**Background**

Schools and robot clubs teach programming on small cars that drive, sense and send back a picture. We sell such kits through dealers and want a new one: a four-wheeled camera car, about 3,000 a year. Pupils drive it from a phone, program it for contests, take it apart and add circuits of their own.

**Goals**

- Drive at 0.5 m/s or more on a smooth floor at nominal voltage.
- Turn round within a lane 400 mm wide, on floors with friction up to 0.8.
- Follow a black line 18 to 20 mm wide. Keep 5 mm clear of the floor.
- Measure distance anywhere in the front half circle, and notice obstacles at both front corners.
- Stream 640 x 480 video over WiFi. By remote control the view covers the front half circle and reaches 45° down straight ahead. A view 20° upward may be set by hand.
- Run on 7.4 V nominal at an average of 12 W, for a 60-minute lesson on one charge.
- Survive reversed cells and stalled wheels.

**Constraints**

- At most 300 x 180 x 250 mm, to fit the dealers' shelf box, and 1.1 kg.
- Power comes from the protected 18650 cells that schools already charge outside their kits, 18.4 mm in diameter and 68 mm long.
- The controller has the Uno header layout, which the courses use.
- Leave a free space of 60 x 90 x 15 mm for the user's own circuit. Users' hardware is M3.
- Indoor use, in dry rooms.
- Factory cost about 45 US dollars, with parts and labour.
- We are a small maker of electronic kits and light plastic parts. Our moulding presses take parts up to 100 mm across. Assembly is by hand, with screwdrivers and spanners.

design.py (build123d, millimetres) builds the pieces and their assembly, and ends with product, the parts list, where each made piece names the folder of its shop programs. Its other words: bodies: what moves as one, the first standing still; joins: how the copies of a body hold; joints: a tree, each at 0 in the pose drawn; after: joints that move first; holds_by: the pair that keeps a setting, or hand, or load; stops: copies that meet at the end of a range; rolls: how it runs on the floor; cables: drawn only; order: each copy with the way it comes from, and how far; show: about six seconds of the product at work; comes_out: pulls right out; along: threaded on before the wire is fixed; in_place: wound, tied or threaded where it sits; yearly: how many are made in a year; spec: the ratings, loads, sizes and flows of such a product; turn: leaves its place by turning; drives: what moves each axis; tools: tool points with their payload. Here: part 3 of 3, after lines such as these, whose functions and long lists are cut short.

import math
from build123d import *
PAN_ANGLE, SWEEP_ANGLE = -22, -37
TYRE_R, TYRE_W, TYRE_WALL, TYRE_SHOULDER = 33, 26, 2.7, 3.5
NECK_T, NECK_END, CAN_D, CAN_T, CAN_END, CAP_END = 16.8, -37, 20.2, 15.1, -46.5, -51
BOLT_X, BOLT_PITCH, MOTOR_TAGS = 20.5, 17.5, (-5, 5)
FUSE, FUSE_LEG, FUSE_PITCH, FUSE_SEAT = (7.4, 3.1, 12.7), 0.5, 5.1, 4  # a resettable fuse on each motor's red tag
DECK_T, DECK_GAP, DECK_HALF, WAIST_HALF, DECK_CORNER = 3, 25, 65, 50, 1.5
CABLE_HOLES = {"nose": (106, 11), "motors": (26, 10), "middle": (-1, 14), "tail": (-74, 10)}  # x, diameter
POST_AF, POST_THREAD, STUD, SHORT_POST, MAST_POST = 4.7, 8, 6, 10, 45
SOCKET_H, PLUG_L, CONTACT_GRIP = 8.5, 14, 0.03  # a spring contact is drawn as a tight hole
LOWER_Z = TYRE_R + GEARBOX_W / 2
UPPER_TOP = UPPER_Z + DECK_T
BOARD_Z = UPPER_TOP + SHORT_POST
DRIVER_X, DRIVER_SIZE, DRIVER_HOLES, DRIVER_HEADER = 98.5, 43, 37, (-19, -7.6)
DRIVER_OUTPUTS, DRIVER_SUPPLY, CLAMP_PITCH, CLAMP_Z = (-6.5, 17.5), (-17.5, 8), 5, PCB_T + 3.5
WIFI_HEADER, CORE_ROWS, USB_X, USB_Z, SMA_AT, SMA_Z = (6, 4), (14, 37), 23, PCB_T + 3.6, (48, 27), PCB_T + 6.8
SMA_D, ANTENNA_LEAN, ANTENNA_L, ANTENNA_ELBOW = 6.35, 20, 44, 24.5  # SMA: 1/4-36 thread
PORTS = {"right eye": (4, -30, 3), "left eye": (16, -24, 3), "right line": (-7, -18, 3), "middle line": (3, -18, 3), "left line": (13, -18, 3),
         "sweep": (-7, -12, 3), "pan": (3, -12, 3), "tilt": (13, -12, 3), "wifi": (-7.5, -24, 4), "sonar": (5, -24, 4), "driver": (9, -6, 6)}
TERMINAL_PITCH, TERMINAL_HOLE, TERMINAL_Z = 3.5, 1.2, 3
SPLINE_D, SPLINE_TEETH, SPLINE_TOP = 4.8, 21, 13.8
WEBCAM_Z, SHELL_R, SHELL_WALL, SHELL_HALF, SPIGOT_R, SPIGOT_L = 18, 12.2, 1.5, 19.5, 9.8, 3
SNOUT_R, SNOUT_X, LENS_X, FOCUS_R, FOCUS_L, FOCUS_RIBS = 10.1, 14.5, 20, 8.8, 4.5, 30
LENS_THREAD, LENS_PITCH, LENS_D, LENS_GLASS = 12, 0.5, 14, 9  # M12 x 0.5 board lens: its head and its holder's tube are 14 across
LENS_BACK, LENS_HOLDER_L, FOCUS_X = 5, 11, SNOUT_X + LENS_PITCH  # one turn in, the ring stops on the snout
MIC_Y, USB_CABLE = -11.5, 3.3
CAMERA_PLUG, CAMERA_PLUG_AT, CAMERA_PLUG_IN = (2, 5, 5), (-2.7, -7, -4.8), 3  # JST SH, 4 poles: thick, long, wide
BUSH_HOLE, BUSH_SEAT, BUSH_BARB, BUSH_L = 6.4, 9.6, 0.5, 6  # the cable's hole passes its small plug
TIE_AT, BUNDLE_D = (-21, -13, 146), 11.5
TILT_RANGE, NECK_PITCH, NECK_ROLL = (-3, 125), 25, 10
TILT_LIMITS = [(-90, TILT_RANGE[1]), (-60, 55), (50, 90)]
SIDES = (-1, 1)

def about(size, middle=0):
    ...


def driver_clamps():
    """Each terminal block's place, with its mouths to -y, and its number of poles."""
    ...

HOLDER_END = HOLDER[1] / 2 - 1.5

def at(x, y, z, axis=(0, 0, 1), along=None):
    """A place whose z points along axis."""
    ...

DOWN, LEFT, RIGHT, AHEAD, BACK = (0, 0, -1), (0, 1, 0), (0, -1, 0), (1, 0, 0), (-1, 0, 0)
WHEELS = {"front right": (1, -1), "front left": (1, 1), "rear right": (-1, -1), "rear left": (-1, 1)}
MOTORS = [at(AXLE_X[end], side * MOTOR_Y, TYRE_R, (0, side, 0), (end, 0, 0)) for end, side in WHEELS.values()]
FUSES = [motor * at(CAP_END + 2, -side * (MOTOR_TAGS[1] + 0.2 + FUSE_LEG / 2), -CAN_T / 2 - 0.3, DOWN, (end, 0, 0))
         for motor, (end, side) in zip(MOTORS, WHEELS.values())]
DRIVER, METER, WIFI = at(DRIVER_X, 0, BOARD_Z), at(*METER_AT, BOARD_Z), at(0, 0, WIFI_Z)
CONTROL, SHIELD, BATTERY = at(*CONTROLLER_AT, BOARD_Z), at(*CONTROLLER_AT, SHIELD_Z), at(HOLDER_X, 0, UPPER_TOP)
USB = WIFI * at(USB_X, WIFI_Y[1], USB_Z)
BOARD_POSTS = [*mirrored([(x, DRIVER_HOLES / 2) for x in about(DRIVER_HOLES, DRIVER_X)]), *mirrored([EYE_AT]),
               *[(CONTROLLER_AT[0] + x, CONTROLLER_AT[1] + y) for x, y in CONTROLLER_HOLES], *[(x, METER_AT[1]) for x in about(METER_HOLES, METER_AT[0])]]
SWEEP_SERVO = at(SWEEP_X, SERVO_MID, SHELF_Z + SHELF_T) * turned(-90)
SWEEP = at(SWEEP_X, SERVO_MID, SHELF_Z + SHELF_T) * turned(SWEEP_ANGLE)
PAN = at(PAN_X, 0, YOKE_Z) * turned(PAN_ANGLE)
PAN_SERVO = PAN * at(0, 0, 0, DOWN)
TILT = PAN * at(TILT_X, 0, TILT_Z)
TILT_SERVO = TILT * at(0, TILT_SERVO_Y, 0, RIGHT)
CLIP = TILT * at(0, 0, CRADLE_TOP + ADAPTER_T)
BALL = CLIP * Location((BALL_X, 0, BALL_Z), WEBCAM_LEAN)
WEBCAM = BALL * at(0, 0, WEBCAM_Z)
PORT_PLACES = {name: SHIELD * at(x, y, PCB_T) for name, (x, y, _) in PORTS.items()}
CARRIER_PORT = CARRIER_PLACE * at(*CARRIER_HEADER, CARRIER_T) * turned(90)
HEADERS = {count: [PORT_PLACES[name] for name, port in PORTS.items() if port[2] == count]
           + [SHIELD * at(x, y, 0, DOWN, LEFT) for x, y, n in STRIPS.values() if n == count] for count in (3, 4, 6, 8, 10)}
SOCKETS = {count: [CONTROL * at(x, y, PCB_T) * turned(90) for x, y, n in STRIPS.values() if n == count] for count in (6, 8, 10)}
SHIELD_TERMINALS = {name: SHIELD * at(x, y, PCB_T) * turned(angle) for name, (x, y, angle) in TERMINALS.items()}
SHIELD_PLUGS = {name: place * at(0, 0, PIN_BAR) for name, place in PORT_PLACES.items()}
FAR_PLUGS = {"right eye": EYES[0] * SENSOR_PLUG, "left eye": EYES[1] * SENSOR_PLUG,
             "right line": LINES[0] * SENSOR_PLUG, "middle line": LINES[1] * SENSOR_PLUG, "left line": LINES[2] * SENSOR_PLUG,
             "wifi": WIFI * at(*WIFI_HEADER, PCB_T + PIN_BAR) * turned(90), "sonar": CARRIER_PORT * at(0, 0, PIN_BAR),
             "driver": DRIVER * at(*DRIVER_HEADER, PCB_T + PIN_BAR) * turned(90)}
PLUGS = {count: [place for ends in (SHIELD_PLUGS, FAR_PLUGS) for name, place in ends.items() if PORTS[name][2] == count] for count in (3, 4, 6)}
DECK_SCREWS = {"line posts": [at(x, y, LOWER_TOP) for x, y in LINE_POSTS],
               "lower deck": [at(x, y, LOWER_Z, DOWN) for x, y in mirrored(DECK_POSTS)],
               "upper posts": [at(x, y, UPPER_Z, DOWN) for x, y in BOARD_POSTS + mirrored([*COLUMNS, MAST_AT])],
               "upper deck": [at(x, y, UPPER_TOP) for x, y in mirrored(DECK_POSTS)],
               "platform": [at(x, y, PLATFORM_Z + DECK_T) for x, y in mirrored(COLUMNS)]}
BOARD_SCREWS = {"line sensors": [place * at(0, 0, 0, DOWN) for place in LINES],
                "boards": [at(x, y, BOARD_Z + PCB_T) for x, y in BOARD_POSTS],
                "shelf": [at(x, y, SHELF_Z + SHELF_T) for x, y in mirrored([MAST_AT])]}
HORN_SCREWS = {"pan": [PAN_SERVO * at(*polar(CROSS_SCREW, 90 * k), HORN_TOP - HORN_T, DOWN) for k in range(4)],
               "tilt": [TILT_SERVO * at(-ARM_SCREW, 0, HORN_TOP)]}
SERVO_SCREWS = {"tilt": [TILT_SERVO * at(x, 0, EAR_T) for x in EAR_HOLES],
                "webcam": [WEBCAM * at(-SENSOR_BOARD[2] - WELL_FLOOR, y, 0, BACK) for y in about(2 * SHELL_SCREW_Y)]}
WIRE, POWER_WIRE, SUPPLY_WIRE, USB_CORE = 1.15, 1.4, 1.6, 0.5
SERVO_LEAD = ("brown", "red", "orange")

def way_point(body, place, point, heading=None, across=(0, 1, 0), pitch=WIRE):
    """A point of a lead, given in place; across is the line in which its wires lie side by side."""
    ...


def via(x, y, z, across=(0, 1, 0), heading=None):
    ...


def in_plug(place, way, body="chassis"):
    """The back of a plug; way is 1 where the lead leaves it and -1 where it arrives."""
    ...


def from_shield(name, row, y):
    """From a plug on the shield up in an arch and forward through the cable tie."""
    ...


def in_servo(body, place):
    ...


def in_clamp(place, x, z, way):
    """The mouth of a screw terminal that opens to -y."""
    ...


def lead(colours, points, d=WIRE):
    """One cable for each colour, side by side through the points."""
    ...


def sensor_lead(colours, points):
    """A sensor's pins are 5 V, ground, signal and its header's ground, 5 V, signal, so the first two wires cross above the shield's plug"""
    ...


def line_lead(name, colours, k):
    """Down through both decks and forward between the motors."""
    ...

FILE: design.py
def motor_leads(k):
    """Both motors of a side meet in one output of the driver. They lie can to can, so red goes to the upper tag of one and the lower of the other."""
    (end, side), wires = list(WHEELS.values())[k], []
    hole, clamp = CABLE_HOLES["motors"][0], DRIVER * driver_clamps()[side > 0][0]
    for pole, colour in zip(SIDES, ("red", "black")):
        tag = way_point("chassis", MOTORS[k], (CAP_END + 2, pole * side * MOTOR_TAGS[1], -CAN_T / 2 - 1.5), DOWN)
        if pole < 0:  # the red lead starts from the fuse on its tag
            tag = way_point("chassis", FUSES[k], (FUSE_PITCH + FUSE_LEG / 2, 0, 2.2), (1, 0, 1))
        x, y = hole + 1.6 * end, side * (1.9 + 0.9 * pole)
        mouth = DRIVER_X + DRIVER_OUTPUTS[0] - side * pole * CLAMP_PITCH / 2
        wires += lead([colour], [tag, via(hole - 8 + 3 * end, side * 12, TYRE_R - 2 - 3 * pole * end), via(x, y, LOWER_Z, heading=(0, 0, 1)), via(x, y, UPPER_TOP, heading=(0, 0, 1)),
                                 via(40, side * (14 + 1.6 * end + 3), 84 + 1.6 * pole), via(66, side * (28 + 0.8 * end), 91 + 0.8 * pole),
                                 via(mouth - 7, side * (29.5 - side * pole), BOARD_Z + CLAMP_Z + 0.75 * end, heading=AHEAD),
                                 in_clamp(clamp, pole * CLAMP_PITCH / 2, CLAMP_Z + 0.75 * end, -1)], POWER_WIRE)
    return wires


def supply_leads():
    wires, supply = [], DRIVER * driver_clamps()[2][0]
    for pole, colour in zip(SIDES, ("black", "red")):
        pin, clamp = pole * TERMINAL_PITCH / 2, -(pole + 1) * CLAMP_PITCH / 2  # the driver's poles: supply, ground, 5 V
        wires += lead([colour], [way_point("chassis", BATTERY, (2 * pole, -HOLDER_END, 4), RIGHT), via(-86, -46 + 1.5 * pole, 78 - pole, heading=AHEAD),
                                 via(-60, -44 + 1.5 * pole, 78.5 - pole), via(-47 + 2 * pole, -45, 89, (1, 0, 0), (0, 0, 1)),
                                 in_clamp(SHIELD_TERMINALS["battery"], pin, TERMINAL_Z, -1)], SUPPLY_WIRE)
        wires += lead([colour], [in_clamp(SHIELD_TERMINALS["motors"], pin, TERMINAL_Z, 1), via(-12, 36 + pin / 2, 99, heading=(1, 0, -0.5)), via(2, 33 + pin / 2, 91),
                                 via(18, 29 + pin, 92), via(34, 22 + pin, 94), via(52, 20 + pin, 94), via(66, 12.5 + pin, 93), in_clamp(supply, clamp, CLAMP_Z + 0.6, -1)], SUPPLY_WIRE)
        wires += lead([colour], [way_point("chassis", METER, (3 * pole, -4, 0), DOWN), via(12, 37 + pole, 79, heading=AHEAD), via(40, 30 + pole, 79), via(56, 21 + pole, 80),
                                 via(68, 11 + 2.5 * pole, 86), in_clamp(supply, clamp, CLAMP_Z - 0.75, -1)], 1)
    return wires


def camera_tail():
    """The USB cable's four cores lie in a loop between the board's plug and the bush, long enough to plug them with the shell off."""
    (x, y, z), spot = CAMERA_PLUG_AT, lambda point, heading, across: way_point("webcam", WEBCAM, point, heading, across, USB_CORE + 0.1)
    return lead(("red", "white", "green", "black"),
                [spot((x, y + CAMERA_PLUG[1] - 0.5, z), LEFT, (0, 0, 1)), spot((-3.8, 4, z), LEFT, (1, 0, 1)), spot((-4.6, 8.4, 0), (0, 0, 1), AHEAD),
                 spot((-4.4, 4, 5.6), RIGHT, AHEAD), spot((-3.8, 0, 3), DOWN, LEFT), spot((1.6 - BUSH_SEAT, 0, 0), BACK, LEFT)], USB_CORE)


# Rails. Battery: 7.4 V from two protected cells in series (0.2 ohm with holder and leads), through the shield's resettable fuse (holds 4 A,
#   trips at 8, before the cells cut off at 10), a series MOSFET that blocks reversed cells, and a second one, which cuts every drive.
#   The slide switch works only the gate of that MOSFET, with 2 mA at most
#   It would give 3.4 A if the car spun with its head moving, which the controller avoids, and 6 A for a moment with every load at its peak. The cells are charged outside.
# Motors: the L298N (two motors in parallel on each side, each behind its own fuse, at most 1.4 A a side at stall) and the voltmeter, on the shield's second terminal.
#   A breaker on the shield drops the driver's enables whatever the program does: at once while the current is over 3.5 A (a reversal),
#   and for a rest of 20 s once it has averaged 1.7 A over 10 s (a stall), which it reports to the controller.
# Servo rail: 5 V 2 A from a synchronous step-down converter that regulates from 5.3 V; pan, tilt and sweep (0.65 A each at stall) have
#   a three-wire lead with their pulse.
# WiFi rail: 5 V 0.7 A from a second one, from 5.1 V, for the WiFi board (with the webcam on its USB socket), the sonar, the Bluetooth stick,
#   the three line sensors and the two obstacle sensors. Sensors and servos have the same pin-out on the shield: ground, 5 V, signal.
#   The five sensors themselves have ground in the middle, and their leads cross the two supply wires.
# Logic: 3.3 V 0.3 A from the controller's regulator, for the processor and its USB bridge; the five sensors' signals reach it through series resistors.
#   Programs are loaded through the controller's USB socket, with its boot and reset buttons, or through the spare header on the shield.
# The driver's two enables and four direction inputs come from the shield on a six-wire ribbon. There are no brakes or wheel encoders.
# The USB cable lies outside the tie, so that its loop pays out as the webcam pans and tilts.
cables = [
    *supply_leads(),
    *[wire for k in range(len(WHEELS)) for wire in motor_leads(k)],
    *line_lead("right line", ("red", "orange", "yellow"), -1),
    *line_lead("middle line", ("green", "black", "brown"), 0),
    *line_lead("left line", ("blue", "violet", "grey"), 1),
    *lead(("brown", "red", "orange", "yellow", "green", "blue"),
          [*from_shield("driver", 0, 0), via(-1, -14, 128, heading=DOWN), via(-1, -12, 104, heading=DOWN), via(16, -4, 90, heading=AHEAD), via(52, -3, 89, heading=AHEAD),
           via(65, -5, 104), via(73, -7, 113, heading=AHEAD), in_plug(FAR_PLUGS["driver"], -1)]),
    *lead(("green", "blue", "violet", "white"), [*from_shield("wifi", 1, 2.6), via(-6, 0, 140), via(-1.5, 4, 129), via(2.4, 4, 124), in_plug(FAR_PLUGS["wifi"], -1)]),
    *sensor_lead(("violet", "grey", "white"), [*from_shield("right eye", -4, 0), via(-2, -30, 134, (1, 1, 0)), via(4, -39, 110, (1, 1, 0)), via(22, -42, 94), via(44, -40, 89),
                                               in_plug(FAR_PLUGS["right eye"], -1)]),
    *sensor_lead(("green", "yellow", "orange"), [*from_shield("left eye", 2, 2.6), via(-8, 12, 146, (1, 0, 0)), via(2, 46, 124, (1, 0, 0)), via(9, 46, 102), via(26, 41, 95),
                                                 via(44, 37, 91), in_plug(FAR_PLUGS["left eye"], -1)]),
    *lead(("black", "brown", "grey", "white"),
          [*from_shield("sonar", 1, -2.6), via(10, -31, 148), via(46, -43, 137), via(73, -33, 146, (0, 1, 1)), via(82, -13, 168),
           way_point("sweep", FAR_PLUGS["sonar"], (0, 9, PLUG_L + 10), None, (1, 0, 0)), in_plug(FAR_PLUGS["sonar"], -1, "sweep")]),
    *lead(SERVO_LEAD, [*from_shield("sweep", 2, -2.4), via(-3, -27, 147), via(18, -38, 141), via(44, -40, 118), via(72, -33, 98), via(90, -28, 101, (1, 1, 0)),
                       via(103, -22, 115, (1, 0, 0)), in_servo("chassis", SWEEP_SERVO)]),
    *lead(SERVO_LEAD, [*from_shield("pan", 3, 2), via(-8, 4, 144), via(-4, 28, 138, (0, 0, 1)), via(20, 38, 136, (0, 0, 1)),
                       via(44, 25, 139, (0, 0, 1)), way_point("pan", PAN, (23, 13, 1)),
                       way_point("pan", PAN, (16, 2, 10)), in_servo("pan", PAN_SERVO)]),
    *lead(SERVO_LEAD, [*from_shield("tilt", 3, -2), via(-4, -2, 150), via(-8, 28, 149, (0, 0, 1)), via(18, 43, 147, (0, 0, 1)),
                       way_point("pan", PAN, (18, 42, 7), None, (0, 0, 1)), way_point("tilt", TILT, (17, 19, -3), None, (1, -1, 0)), in_servo("tilt", TILT_SERVO)]),
    *camera_tail(),
    *lead(["black"], [way_point("webcam", WEBCAM, (1.6 - BUSH_SEAT, 0, 0), BACK), way_point("webcam", WEBCAM, (-SHELL_R - BUSH_L - 0.5, 0, 0), BACK),
                      way_point("tilt", CLIP, (-38, -1, 8)), via(-1, 1, 168), via(TIE_AT[0], TIE_AT[1] + 3, TIE_AT[2] + 8.5, heading=(-1, -0.1, -0.3)), via(-46, 4, 143, heading=(0, 1, -0.4)),
                      via(-18, 36, 130), via(-3, 66, 116, heading=(0.1, 1, -0.3)), via(10, 80, 109, heading=(1, 0, -0.25)), way_point("chassis", USB, (0, 31, 0), RIGHT)], USB_CABLE),
]


# ---------------------------------------------------------------- product

def copies(name, first, last=None):
    return [f"{name}-{n}" for n in range(first, (last or first) + 1)]


def batch(name, places, key):
    """The copies of one entry in a table of screws."""
    first = 1 + sum(len(places[k]) for k in list(places)[:list(places).index(key)])
    return copies(name, first, first + len(places[key]) - 1)


def made(name, material, finish):
    return {name: {"folder": name.lower().replace(" ", "_"), "material": material, "finish": finish}}


def thread(male, d, pitch, start, end):
    return {"male": male, "d": d, "pitch": pitch, "from": [0, 0, start], "to": [0, 0, end]}


def bought(sold_as, material, finish, grams, **more):
    return {"bought": sold_as, "material": material, "finish": finish, "grams": grams, **more}


def sold_post(length, stud=False):
    ends = [thread(False, 3, 0.5, length, length - POST_THREAD), thread(True, 3, 0.5, 0, -STUD) if stud else thread(False, 3, 0.5, 0, POST_THREAD)]
    if length < 2 * POST_THREAD and not stud:
        ends = [thread(False, 3, 0.5, 0, length)]
    kind = "male-female" if stud else "female-female"
    return bought(f"hexagon standoff M3 x {length}, {kind}, {POST_AF} across flats, brass", "brass", "brass", round(0.13 * length, 1), threads=ends)


def sold_wafer(length):
    return bought(f"cross-recessed wafer head screw M3x{length} with nylon locking patch", "steel", "nickel", round(0.2 + 0.045 * length, 2), threads=[thread(True, 3, 0.5, 0, -length)])


def sold_strip(kind, count, grams):
    return bought(f"{kind} 1x{count}, 2.54 mm pitch, 3 A", "brass in nylon", "black plastic", round(grams * count, 2))

UNITS = {
    "yellow toy gear motor 1:48 with 130 motor, 3-6 V 1 A, 200 rpm, double shaft, resettable fuse (holds 0.3 A, trips at 0.6 A) and leads soldered on": {
        "Gearbox": ("abs", "#f0d020 plastic", 11.5), "Motor can": ("steel", "zinc steel", 15.5), "Motor cap": ("nylon", "black plastic", 2),
        "Motor strap": ("pvc", "clear", 0.4), "Motor shaft": ("nylon", "white plastic", 1.2),
        "Motor fuse": ("epoxy", "#e8b020 plastic", 0.4)},
    "hobby servo SG90 micro 9 g, 4.8-6 V, plastic gears, 0.15 N m": {
        "Servo case": ("pc", "#1c2cb8 plastic", 8.5), "Servo output": ("nylon", "white plastic", 0.4)},
    "TCRT5000 line sensor module 3.3-5 V 20 mA, VCC GND OUT": {
        "Line board": ("FR4", "#1d4a7c plastic", 1.4), "Line trimmer": ("pbt", "#2468d8 plastic", 0.5), "Line optics": ("pc", "black plastic", 0.7), "Line pins": ("brass", "nickel", 0.2)},
    "infrared obstacle sensor module 3.3-5 V 20 mA, VCC GND OUT": {
        "Eye board": ("FR4", "#1d4a7c plastic", 1.3), "Eye trimmer": ("pbt", "#2468d8 plastic", 0.5), "Eye receiver": ("epoxy", "black plastic", 0.5),
        "Eye emitter": ("epoxy", "clear", 0.3), "Eye pins": ("brass", "nickel", 0.2)},
    "HC-SR04 ultrasonic sensor module 5 V 15 mA": {
        "Sonar board": ("FR4", "#12507c plastic", 2.8), "Sonar cans": ("aluminium", "aluminium", 4.4), "Sonar mesh": ("steel", "blackened steel", 0.3), "Sonar header": ("nylon", "black plastic", 1)},
    "L298N dual H-bridge motor driver module 5-35 V 2 A": {
        "Driver board": ("FR4", "#c82828 plastic", 5.5), "Driver sink": ("aluminium", "black paint", 10), "Driver chips": ("epoxy", "black plastic", 6),
        "Driver terminals": ("brass in nylon", "#1f74d8 plastic", 5), "Driver metal": ("brass", "nickel", 0.8), "Driver capacitors": ("aluminium", "aluminium", 2)},
    "WiFi video module 2.4 GHz 5 V 0.4 A with USB, Ethernet and serial port": {
        "Wifi board": ("FR4", "#24506c plastic", 10), "Wifi sockets": ("brass", "nickel", 7), "Wifi core": ("FR4", "black plastic", 6), "Wifi coax": ("brass", "gold", 3.5)},
    "stub antenna 2.4 GHz with SMA elbow plug": {"Aerial elbow": ("brass", "gold", 4.5), "Aerial rod": ("tpe", "black rubber", 2.5)},
    "USB plug, USB-A, moulded on its cable, 2 A": {"Usb shell": ("steel", "nickel", 1.3), "Usb grip": ("pvc", "black plastic", 4.5)},
    "HC-06 Bluetooth serial module 5 V 40 mA": {
        "Radio board": ("FR4", "#5f9fb8 plastic", 1.6), "Radio module": ("FR4", "#8498b8 plastic", 0.8), "Radio chips": ("epoxy", "black plastic", 0.8)},
    "two-wire LED voltmeter module 3-30 V": {"Meter board": ("FR4", "#2c6c50 plastic", 1.2), "Meter display": ("ppo", "#d8d8d4 plastic", 2.2)},
    "battery holder 2 x 18650, 77 x 41 x 21, leads, 7.4 V": {"Holder tray": ("pp", "black plastic", 12), "Holder contacts": ("spring steel", "nickel", 2)},
    "USB camera module 640 x 480 with M12 lens, 5 V 0.12 A": {
        "Camera board": ("FR4", "#3c6c5c plastic", 2), "Lens holder": ("abs", "black plastic", 1), "Lens barrel": ("abs", "black plastic", 1.5),
        "Lens glass": ("glass", "#382c48 plastic", 0.2)},
}
pieces = {
    **made("Deck", "acrylic", "#2c3cc4 plastic"), **made("Motor tab", "acrylic", "clear"), **made("Platform", "acrylic", "clear"),
    **made("Adapter", "acrylic", "black plastic"), **made("Shelf", "FR4", "white plastic"),
    **made("Hub", "ABS", "#f8dc18 plastic"), **made("Tyre", "rubber NR", "black rubber"), **made("Tyre liner", "foam", "grey foam"),
    **made("Pan base", "PA6", "black plastic"), **made("Right yoke", "PA6", "black plastic"), **made("Left yoke", "PA6", "black plastic"),
    **made("Cradle", "PA6", "black plastic"), **made("Clip", "PC", "clear"), **made("Ball stud", "PC", "clear"),
    **made("Front shell", "ABS", "#dfe6e8 plastic"), **made("Rear shell", "ABS", "#dfe6e8 plastic"), **made("End cap", "ABS", "#28bce4 plastic"),
    **made("End ring", "ABS", "#cfe6f0 plastic"), **made("Focus ring", "ABS", "#e8eaf0 plastic"),
    **made("Controller", "FR4", "black plastic"), **made("Shield", "FR4", "#24506c plastic"), **made("Sonar carrier", "FR4", "white plastic"),
    **{name: bought(sold_as, *data) for sold_as, parts in UNITS.items() for name, data in parts.items()},
    "Cross horn": bought("servo horn, cross, 21 teeth", "nylon", "white plastic", 0.3),
    "Single horn": bought("servo horn, single arm, 21 teeth", "nylon", "white plastic", 0.2),
    "Double horn": bought("servo horn, double arm, 21 teeth", "nylon", "white plastic", 0.3),
    "Cell": bought("protected 18650 lithium-ion cell, 3.7 V 2200 mAh, cuts off at 10 A and 2.5 V", "steel", "#2c80e0 plastic", 46),
    "Long post": sold_post(DECK_GAP), "Short post": sold_post(SHORT_POST), "Mast post": sold_post(MAST_POST),
    "Column": sold_post(DECK_GAP, True), "Mast top": sold_post(SHORT_POST, True),
    "Deck screw": sold_wafer(8), "Board screw": sold_wafer(6), "Clip bolt": sold_wafer(12),
    "Motor bolt": {"bought": "ISO7045 M3x30"}, "Base screw": {"bought": "ISO7045 M2x12"}, "Spline screw": {"bought": "ISO7045 M2x5"},
    "Shelf screw": {"bought": "ISO7045 M2x8"}, "Holder screw": {"bought": "ISO10642 M3x10", "finish": "nickel"}, "Nut M3": {"bought": "ISO4032 M3"}, "Nut M2": {"bought": "ISO4032 M2"},
    "Lock nut": {"bought": "ISO10511 M3"},
    "Horn screw": {"bought": "TAPPING 1.4x6"}, "Servo screw": {"bought": "TAPPING 2x8"}, "Yoke screw": {"bought": "TAPPING 2x13"},
    "Clip screw": bought("cross-recessed wafer head tapping screw 2.9x16", "steel", "nickel", 0.7, threads=[thread(True, 2.9, -1.1, 0, -16)]),
    "Carrier screw": bought("cross-recessed pan head screw M1.4x4 with nylon locking patch", "steel", "nickel", 0.06, threads=[thread(True, 1.4, 0.3, 0, -4)]),
    "Carrier nut": bought("hexagon nut M1.4, DIN 934", "steel", "nickel", 0.06, threads=[thread(False, 1.4, 0.3, 0, 1.2)]),
    **{f"Header {n}": sold_strip("pin header", n, 0.07) for n in HEADERS},
    **{f"Socket {n}": sold_strip("pin header, female", n, 0.09) for n in (4, *SOCKETS)},
    **{f"Plug {n}": sold_strip("jumper wire plug", n, 0.15) for n in PLUGS},
    "Terminal": bought("terminal block, 2 poles, pcb 3.5 mm, 10 A", "brass in nylon", "#58b858 plastic", 1),
    "Cable tie": bought("cable tie 2.5 x 100, nylon, 80 N", "pa66", "white plastic", 0.2, flexible=True),
    "Camera plug": bought("JST SHR-04V-S plug, 4 poles, 1 A, crimped on the USB cable", "nylon", "white plastic", 0.05),
    "Cable bush": bought("strain relief grommet, moulded on the USB cable", "TPE", "black rubber", 0.25),
    "Ball pad": {"bought": "FOOT 8x2.2"},
}
pieces["Motor strap"]["flexible"] = pieces["Holder contacts"]["flexible"] = True
pieces["Servo output"]["threads"] = [thread(False, 2, 0.4, SPLINE_TOP, SPLINE_TOP - 5.5)]
pieces["Lens holder"]["threads"] = [{"male": False, "d": LENS_THREAD, "pitch": LENS_PITCH, "from": [LENS_HOLDER_L, 0, 0], "to": [3, 0, 0]}]
pieces["Lens barrel"]["threads"] = [{"male": True, "d": LENS_THREAD, "pitch": LENS_PITCH, "from": [FOCUS_X, 0, 0], "to": [LENS_BACK, 0, 0]}]
pieces["Wifi coax"]["threads"] = [{"male": True, "d": SMA_D, "pitch": 0.71, "from": [SMA_AT[0], SMA_AT[1] + 14, SMA_Z], "to": [SMA_AT[0], SMA_AT[1] + 7, SMA_Z]}]
pieces["Aerial elbow"]["threads"] = [{"male": False, "d": SMA_D, "pitch": 0.71, "from": [0, 9.5, 0], "to": [0, 14, 0]}]


def unit(part, n=1):
    """Copy n of every part of the bought unit that has this part."""
    return [f"{name}-{n}" for parts in UNITS.values() if part in parts for name in parts]


def aim(place, way):
    return [round(v, 5) for v in (place * Location(way)).position - place.position]


def put(names, way=(0, 0, 1), travel=30, place=Location()):
    return {"put": names, "from": aim(place, way), "travel": travel}


def group(name, *steps):
    return {"group": name, "steps": [{"put": steps[0]}, *steps[1:]]}


def header_copy(count, place):
    return f"Header {count}-{[p is place for p in HEADERS[count] + [CARRIER_PORT]].index(True) + 1}"


def plug_copy(name, ends):
    count = PORTS[name][2]
    return f"Plug {count}-{[p is ends[name] for p in PLUGS[count]].index(True) + 1}"


PORT_HEADERS = {name: header_copy(PORTS[name][2], place) for name, place in PORT_PLACES.items()}
STACK = {"Header 10-1": "Socket 10-1", "Header 8-1": "Socket 8-1", "Header 8-2": "Socket 8-2", "Header 6-2": "Socket 6-1"}
FAR_PINS = {"right eye": "Eye pins-1", "left eye": "Eye pins-2", "right line": "Line pins-1", "middle line": "Line pins-2", "left line": "Line pins-3",
            "wifi": "Wifi core-1", "sonar": "Header 4-3", "driver": "Driver chips-1"}
SHIELD_PARTS = [*PORT_HEADERS.values(), "Header 4-4", "Socket 4-1", *copies("Terminal", 1, 2)]
WHEEL_NUMBERS = list(enumerate(WHEELS, 1))
deck_screws = lambda key: batch("Deck screw", DECK_SCREWS, key)
board_screws = lambda key: batch("Board screw", BOARD_SCREWS, key)
horn_screws = lambda key: batch("Horn screw", HORN_SCREWS, key)
servo_screws = lambda key: batch("Servo screw", SERVO_SCREWS, key)
far_plug = lambda name: put([plug_copy(name, FAR_PLUGS)], travel=7, place=FAR_PLUGS[name])

# A wheel stalls at 0.078 N m with 6 V and 1 A at its motor. The L298N loses 1.4 V and 1.15 ohm, and the fuse up to 2 ohm, so full cells give it 0.048 N m, and half-spent
# ones 0.041; spinning on the spot takes 0.039 at a friction of 0.8. Unloaded, the motors get their 6 V. The servos' figures hold at 5 V.
FULL_VOLTS, BRIDGE_VOLTS, BRIDGE_OHMS, SUPPLY_OHMS, MOTOR_OHMS, FUSE_OHMS, TORQUE_PER_AMP = 8.4, 1.4, 1.15, 0.27, 6, 2, 0.078
WHEEL_STALL = round(TORQUE_PER_AMP * (FULL_VOLTS - BRIDGE_VOLTS) / (MOTOR_OHMS + FUSE_OHMS + 2 * BRIDGE_OHMS + 4 * SUPPLY_OHMS), 3)

product = {
    "name": "Four-wheel camera smart car",
    "yearly": 3000,
    "pieces": pieces,
    "bodies": {
        "chassis": ["Deck-1"],
        **{name: [f"{part}-{n}" for part in ("Motor shaft", "Hub", "Tyre", "Tyre liner")] for n, name in WHEEL_NUMBERS},
        "pan": ["Servo case-1", "Right yoke-1", "Left yoke-1", *copies("Yoke screw", 1, 2), "Single horn-1", *horn_screws("tilt"), "Servo output-2", "Spline screw-2"],
        "tilt": ["Cradle-1", "Servo case-2", *servo_screws("tilt"), "Adapter-1", "Clip-1", "Ball pad-1", *copies("Clip bolt", 1, 2), *copies("Nut M3", 1, 2), *copies("Clip screw", 1, 2)],
        "webcam": ["Ball stud-1", "Front shell-1", "Rear shell-1", *copies("End cap", 1, 2), *copies("End ring", 1, 2),
                   "Camera board-1", "Lens holder-1", "Camera plug-1", "Cable bush-1", *servo_screws("webcam")],
        "lens": ["Lens barrel-1", "Lens glass-1", "Focus ring-1"],
        "sweep": ["Servo output-3", "Double horn-1", "Spline screw-3", "Sonar carrier-1", *copies("Carrier screw", 1, 2), *copies("Carrier nut", 1, 2),
                  "Socket 4-2", "Header 4-3", plug_copy("sonar", FAR_PLUGS), *unit("Sonar board")],
    },
    "joins": [
        *[[f"Hub-{n}", f"{part}-{n}", "press"] for n, _ in WHEEL_NUMBERS for part in ("Motor shaft", "Tyre")],
        *[[name, "Shield-1", "solder"] for name in (*SHIELD_PARTS, *STACK)],
        *[[name, "Controller-1", "solder"] for name in STACK.values()],
        *[[name, "Sonar carrier-1", "solder"] for name in ("Socket 4-2", "Header 4-3")],
        *[[male, female, "press"] for male, female in STACK.items()],
        *[[plug_copy(name, SHIELD_PLUGS), male, "press"] for name, male in PORT_HEADERS.items()],
        *[[plug_copy(name, FAR_PLUGS), male, "press"] for name, male in FAR_PINS.items()],
        ["Radio chips-1", "Socket 4-1", "press"], ["Sonar header-1", "Socket 4-2", "press"], ["Usb shell-1", "Wifi sockets-1", "press"],
        ["Camera plug-1", "Camera board-1", "press"], ["Cable bush-1", "Rear shell-1", "snap"],
        *[[cell, "Holder tray-1", "snap"] for cell in copies("Cell", 1, 2)], ["Meter display-1", "Meter board-1", "solder"],
        *[[f"Motor fuse-{n}", f"Motor cap-{n}", "solder"] for n, _ in WHEEL_NUMBERS],
        *[[half, "Servo case-1", "clamp"] for half in ("Right yoke-1", "Left yoke-1")],
        ["Ball pad-1", "Adapter-1", "glue"], ["Focus ring-1", "Lens barrel-1", "glue"],
        *[[f"End cap-{n}", part, how] for n in (1, 2) for part, how in (("Front shell-1", "snap"), ("Rear shell-1", "snap"), (f"End ring-{n}", "glue"))],
    ],
    "joints": [
        *[{"name": name, "type": "hinge", "on": "chassis", "moves": name, "at": list(MOTORS[n - 1].position), "axis": LEFT} for n, name in WHEEL_NUMBERS],
        {"name": "pan", "type": "hinge", "on": "chassis", "moves": "pan", "at": list(PAN.position), "axis": [0, 0, 1], "range": about(180, -PAN_ANGLE)},
        # The whole tilt is free with the head panned to the right; at other headings it ends by TILT_LIMITS
        {"name": "tilt", "type": "hinge", "on": "pan", "moves": "tilt", "at": list(TILT.position), "axis": aim(TILT, LEFT), "range": TILT_RANGE,
         "after": {"pan": TILT_LIMITS[0][0] - PAN_ANGLE}},
        # Set back on its neck, the webcam looks up, and is level with the cradle well off its rest
        {"name": "neck", "type": "ball", "on": "tilt", "moves": "webcam", "at": list(BALL.position), "axis": aim(BALL, (0, 0, 1)),
         "range": {"tilt": about(2 * NECK_PITCH), "lean": about(2 * NECK_ROLL), "turn": [-180, 180]}, "holds_by": ["Ball pad-1", "Ball stud-1"]},
        {"name": "focus", "type": "screw", "on": "webcam", "moves": "lens", "at": list(WEBCAM.position), "axis": aim(WEBCAM, AHEAD), "pitch": LENS_PITCH,
         "range": [-360, 360], "comes_out": True},
        {"name": "sweep", "type": "hinge", "on": "chassis", "moves": "sweep", "at": list(SWEEP.position), "axis": [0, 0, 1], "range": about(180, -SWEEP_ANGLE)},
    ],
    "stops": [{"joint": "focus", "at": -360, "between": ["Focus ring-1", "Front shell-1"]}],
    "drives": [
        *[{"joint": name, "by": [f"Gearbox-{n}", f"Motor shaft-{n}"], "rated": 0.02, "peak": WHEEL_STALL, "speed": 1200, "brake": False} for n, name in WHEEL_NUMBERS],
        *[{"joint": name, "by": [f"Servo case-{n}", f"Servo output-{n}"], "rated": 0.036, "peak": 0.15, "speed": 500, "brake": False}
          for n, name in enumerate(("pan", "tilt", "sweep"), 1)],
    ],
    "rolls": {"along": AHEAD, "wheels": [[name, f"Tyre-{n}"] for n, name in WHEEL_NUMBERS]},
    "tools": [{"on": "Lens glass-1", "at": list((WEBCAM * at(LENS_X, 0, 0)).position), "payload_kg": 0}],
    "cables": cables,
    "order": [
        {"put": ["Deck-1"]},
        put(copies("Motor tab", 1, 8), travel=40),
        *[put(unit("Gearbox", n), DOWN) for n, _ in WHEEL_NUMBERS],
        *[step for n, name in WHEEL_NUMBERS for step in (put(copies("Motor bolt", 2 * n - 1, 2 * n), (0, WHEELS[name][1], 0), 35),
                                                         {"put": copies("Lock nut", 2 * n - 1, 2 * n), "path": [[0, -5.4 * WHEELS[name][1], 0], [0, 0, -6]]})],
        put(copies("Long post", 1, 3), DOWN), put(deck_screws("line posts")),
        *[put(unit("Line board", n), DOWN) for n in (1, 2, 3)], put(board_screws("line sensors"), DOWN),
        put(copies("Long post", 4, 9)), put(deck_screws("lower deck"), DOWN),
        # The head is built in its right half, which lies in a nest; each part is fastened or seated before the next comes
        group("cradle", ["Cradle-1"], put(unit("Servo case", 2), DOWN), put(servo_screws("tilt"), RIGHT, place=PAN)),
        group("head", ["Right yoke-1"], put(["Single horn-1"], RIGHT, place=PAN), put(horn_screws("tilt"), RIGHT, place=PAN),
              put(["@cradle"], LEFT, 45, PAN), put(["Spline screw-2"], RIGHT, place=PAN), put(unit("Servo case", 1), LEFT, place=PAN),
              put(["Left yoke-1"], LEFT, place=PAN), put(copies("Yoke screw", 1, 2), LEFT, place=PAN)),
        group("tower", ["Pan base-1"], put(["Cross horn-1"]), put(horn_screws("pan")),
              put(["Platform-1"], DOWN), put(copies("Base screw", 1, 4)), put(copies("Nut M2", 1, 4), DOWN),
              put(copies("Column", 1, 4), DOWN), put(deck_screws("platform")), put(["@head"]), put(["Spline screw-1"], DOWN, 45),
              put(unit("Wifi board"), DOWN), put(copies("Long post", 10, 13), DOWN)),
        group("upper deck", ["Deck-2"],
              put(copies("Short post", 1, len(BOARD_POSTS)) + copies("Mast post", 1, 2)), put(["@tower"]), put(deck_screws("upper posts"), DOWN),
              put(unit("Holder tray")), put(copies("Holder screw", 1, 2)), put(copies("Lock nut", 9, 10), DOWN)),
        put(["@upper deck"]), put(deck_screws("upper deck")),
        group("controller", ["Controller-1"], put(list(STACK.values()))),
        put(["@controller"], travel=40), put(unit("Driver board"), travel=50), put(unit("Eye board", 1)), put(unit("Eye board", 2)), put(unit("Meter board")),
        put(board_screws("boards")),
        group("shield", ["Shield-1"], put(list(STACK), DOWN), put(SHIELD_PARTS)),
        put(["@shield"]), {"put": [plug_copy("wifi", FAR_PLUGS)], "path": [[0, 0, 7], [-8, 0, 0]]},
        put([plug_copy(name, SHIELD_PLUGS) for name in PORTS]), *[far_plug(name) for name in FAR_PLUGS if name not in ("sonar", "wifi")], put(unit("Radio board")),
        # The webcam is built face down in its front shell, and is focused and tried before two screws fasten it to the cradle
        group("adapter", ["Adapter-1"], put(["Ball pad-1"])),
        group("clip", ["Clip-1"], put(["Ball stud-1"], DOWN), put(["@adapter"], DOWN), put(copies("Clip bolt", 1, 2)), put(copies("Nut M3", 1, 2), DOWN)),
        *[group(f"cap {n}", [f"End cap-{n}"], put([f"End ring-{n}"], (0, side, 0), place=WEBCAM)) for n, side in enumerate(SIDES, 1)],
        group("camera", ["Front shell-1"], put(unit("Camera board"), BACK, place=WEBCAM), put(["Focus ring-1"], AHEAD, place=WEBCAM),
              put(["@clip"], BACK, 35, WEBCAM), {"put": ["Camera plug-1"], "path": [aim(WEBCAM, (0, CAMERA_PLUG_IN + 1, 0)), aim(WEBCAM, (-10, 0, 0))]},
              put(["Rear shell-1"], BACK, place=WEBCAM), put(servo_screws("webcam"), BACK, place=WEBCAM), put(["Cable bush-1"], BACK, place=WEBCAM),
              *[put([f"@cap {n}"], (0, side, 0), place=WEBCAM) for n, side in enumerate(SIDES, 1)]),
        put(["@camera"]), put(copies("Clip screw", 1, 2)),
        put(copies("Mast top", 1, 2)),
        group("shelf", ["Shelf-1"], put(unit("Servo case", 3), BACK), put(copies("Shelf screw", 1, 2)), put(copies("Nut M2", 5, 6), DOWN)),
        put(["@shelf"]), put(board_screws("shelf")),
        group("carrier", ["Sonar carrier-1"], put(["Socket 4-2", "Header 4-3"]), put(["Double horn-1"], DOWN),
              put(copies("Carrier screw", 1, 2)), put(copies("Carrier nut", 1, 2), DOWN)),
        put(["@carrier"], travel=10), put(["Spline screw-3"], travel=10), put(unit("Sonar board"), travel=10), far_plug("sonar"),
        put(unit("Aerial rod"), LEFT), put(unit("Usb grip"), LEFT), {"put": ["Cable tie-1"], "in_place": "tied"},
        *[step for n, name in WHEEL_NUMBERS for step in (
            group(f"{name} wheel", [f"Tyre-{n}"], {"put": [f"Tyre liner-{n}"], "in_place": "wound"}, put([f"Hub-{n}"], (0, WHEELS[name][1], 0), 35)),
            put([f"@{name} wheel"], (0, WHEELS[name][1], 0)))],
        put(copies("Cell", 1, 2)),
    ],
    "show": [
        {"move": {"roll": 160, "pan": -PAN_ANGLE, "sweep": -SWEEP_ANGLE}, "seconds": 1.3},
        {"move": {"sweep": -SWEEP_ANGLE + 70, "pan": -PAN_ANGLE + 65}, "seconds": 1},
        {"move": {"sweep": -SWEEP_ANGLE - 70, "pan": -PAN_ANGLE - 70, "tilt": 25}, "seconds": 1.3},
        {"move": {"tilt": 80}, "seconds": 0.7},
        {"move": {"tilt": TILT_RANGE[0]}, "seconds": 0.8},
        {"move": {"roll": 0, "sweep": 0, "pan": 0, "tilt": 0}, "seconds": 1.2},
    ],
    "spec": {"size": [270, 159, 225], "grams": 900, "volts": 7.4, "watts": 12},
}
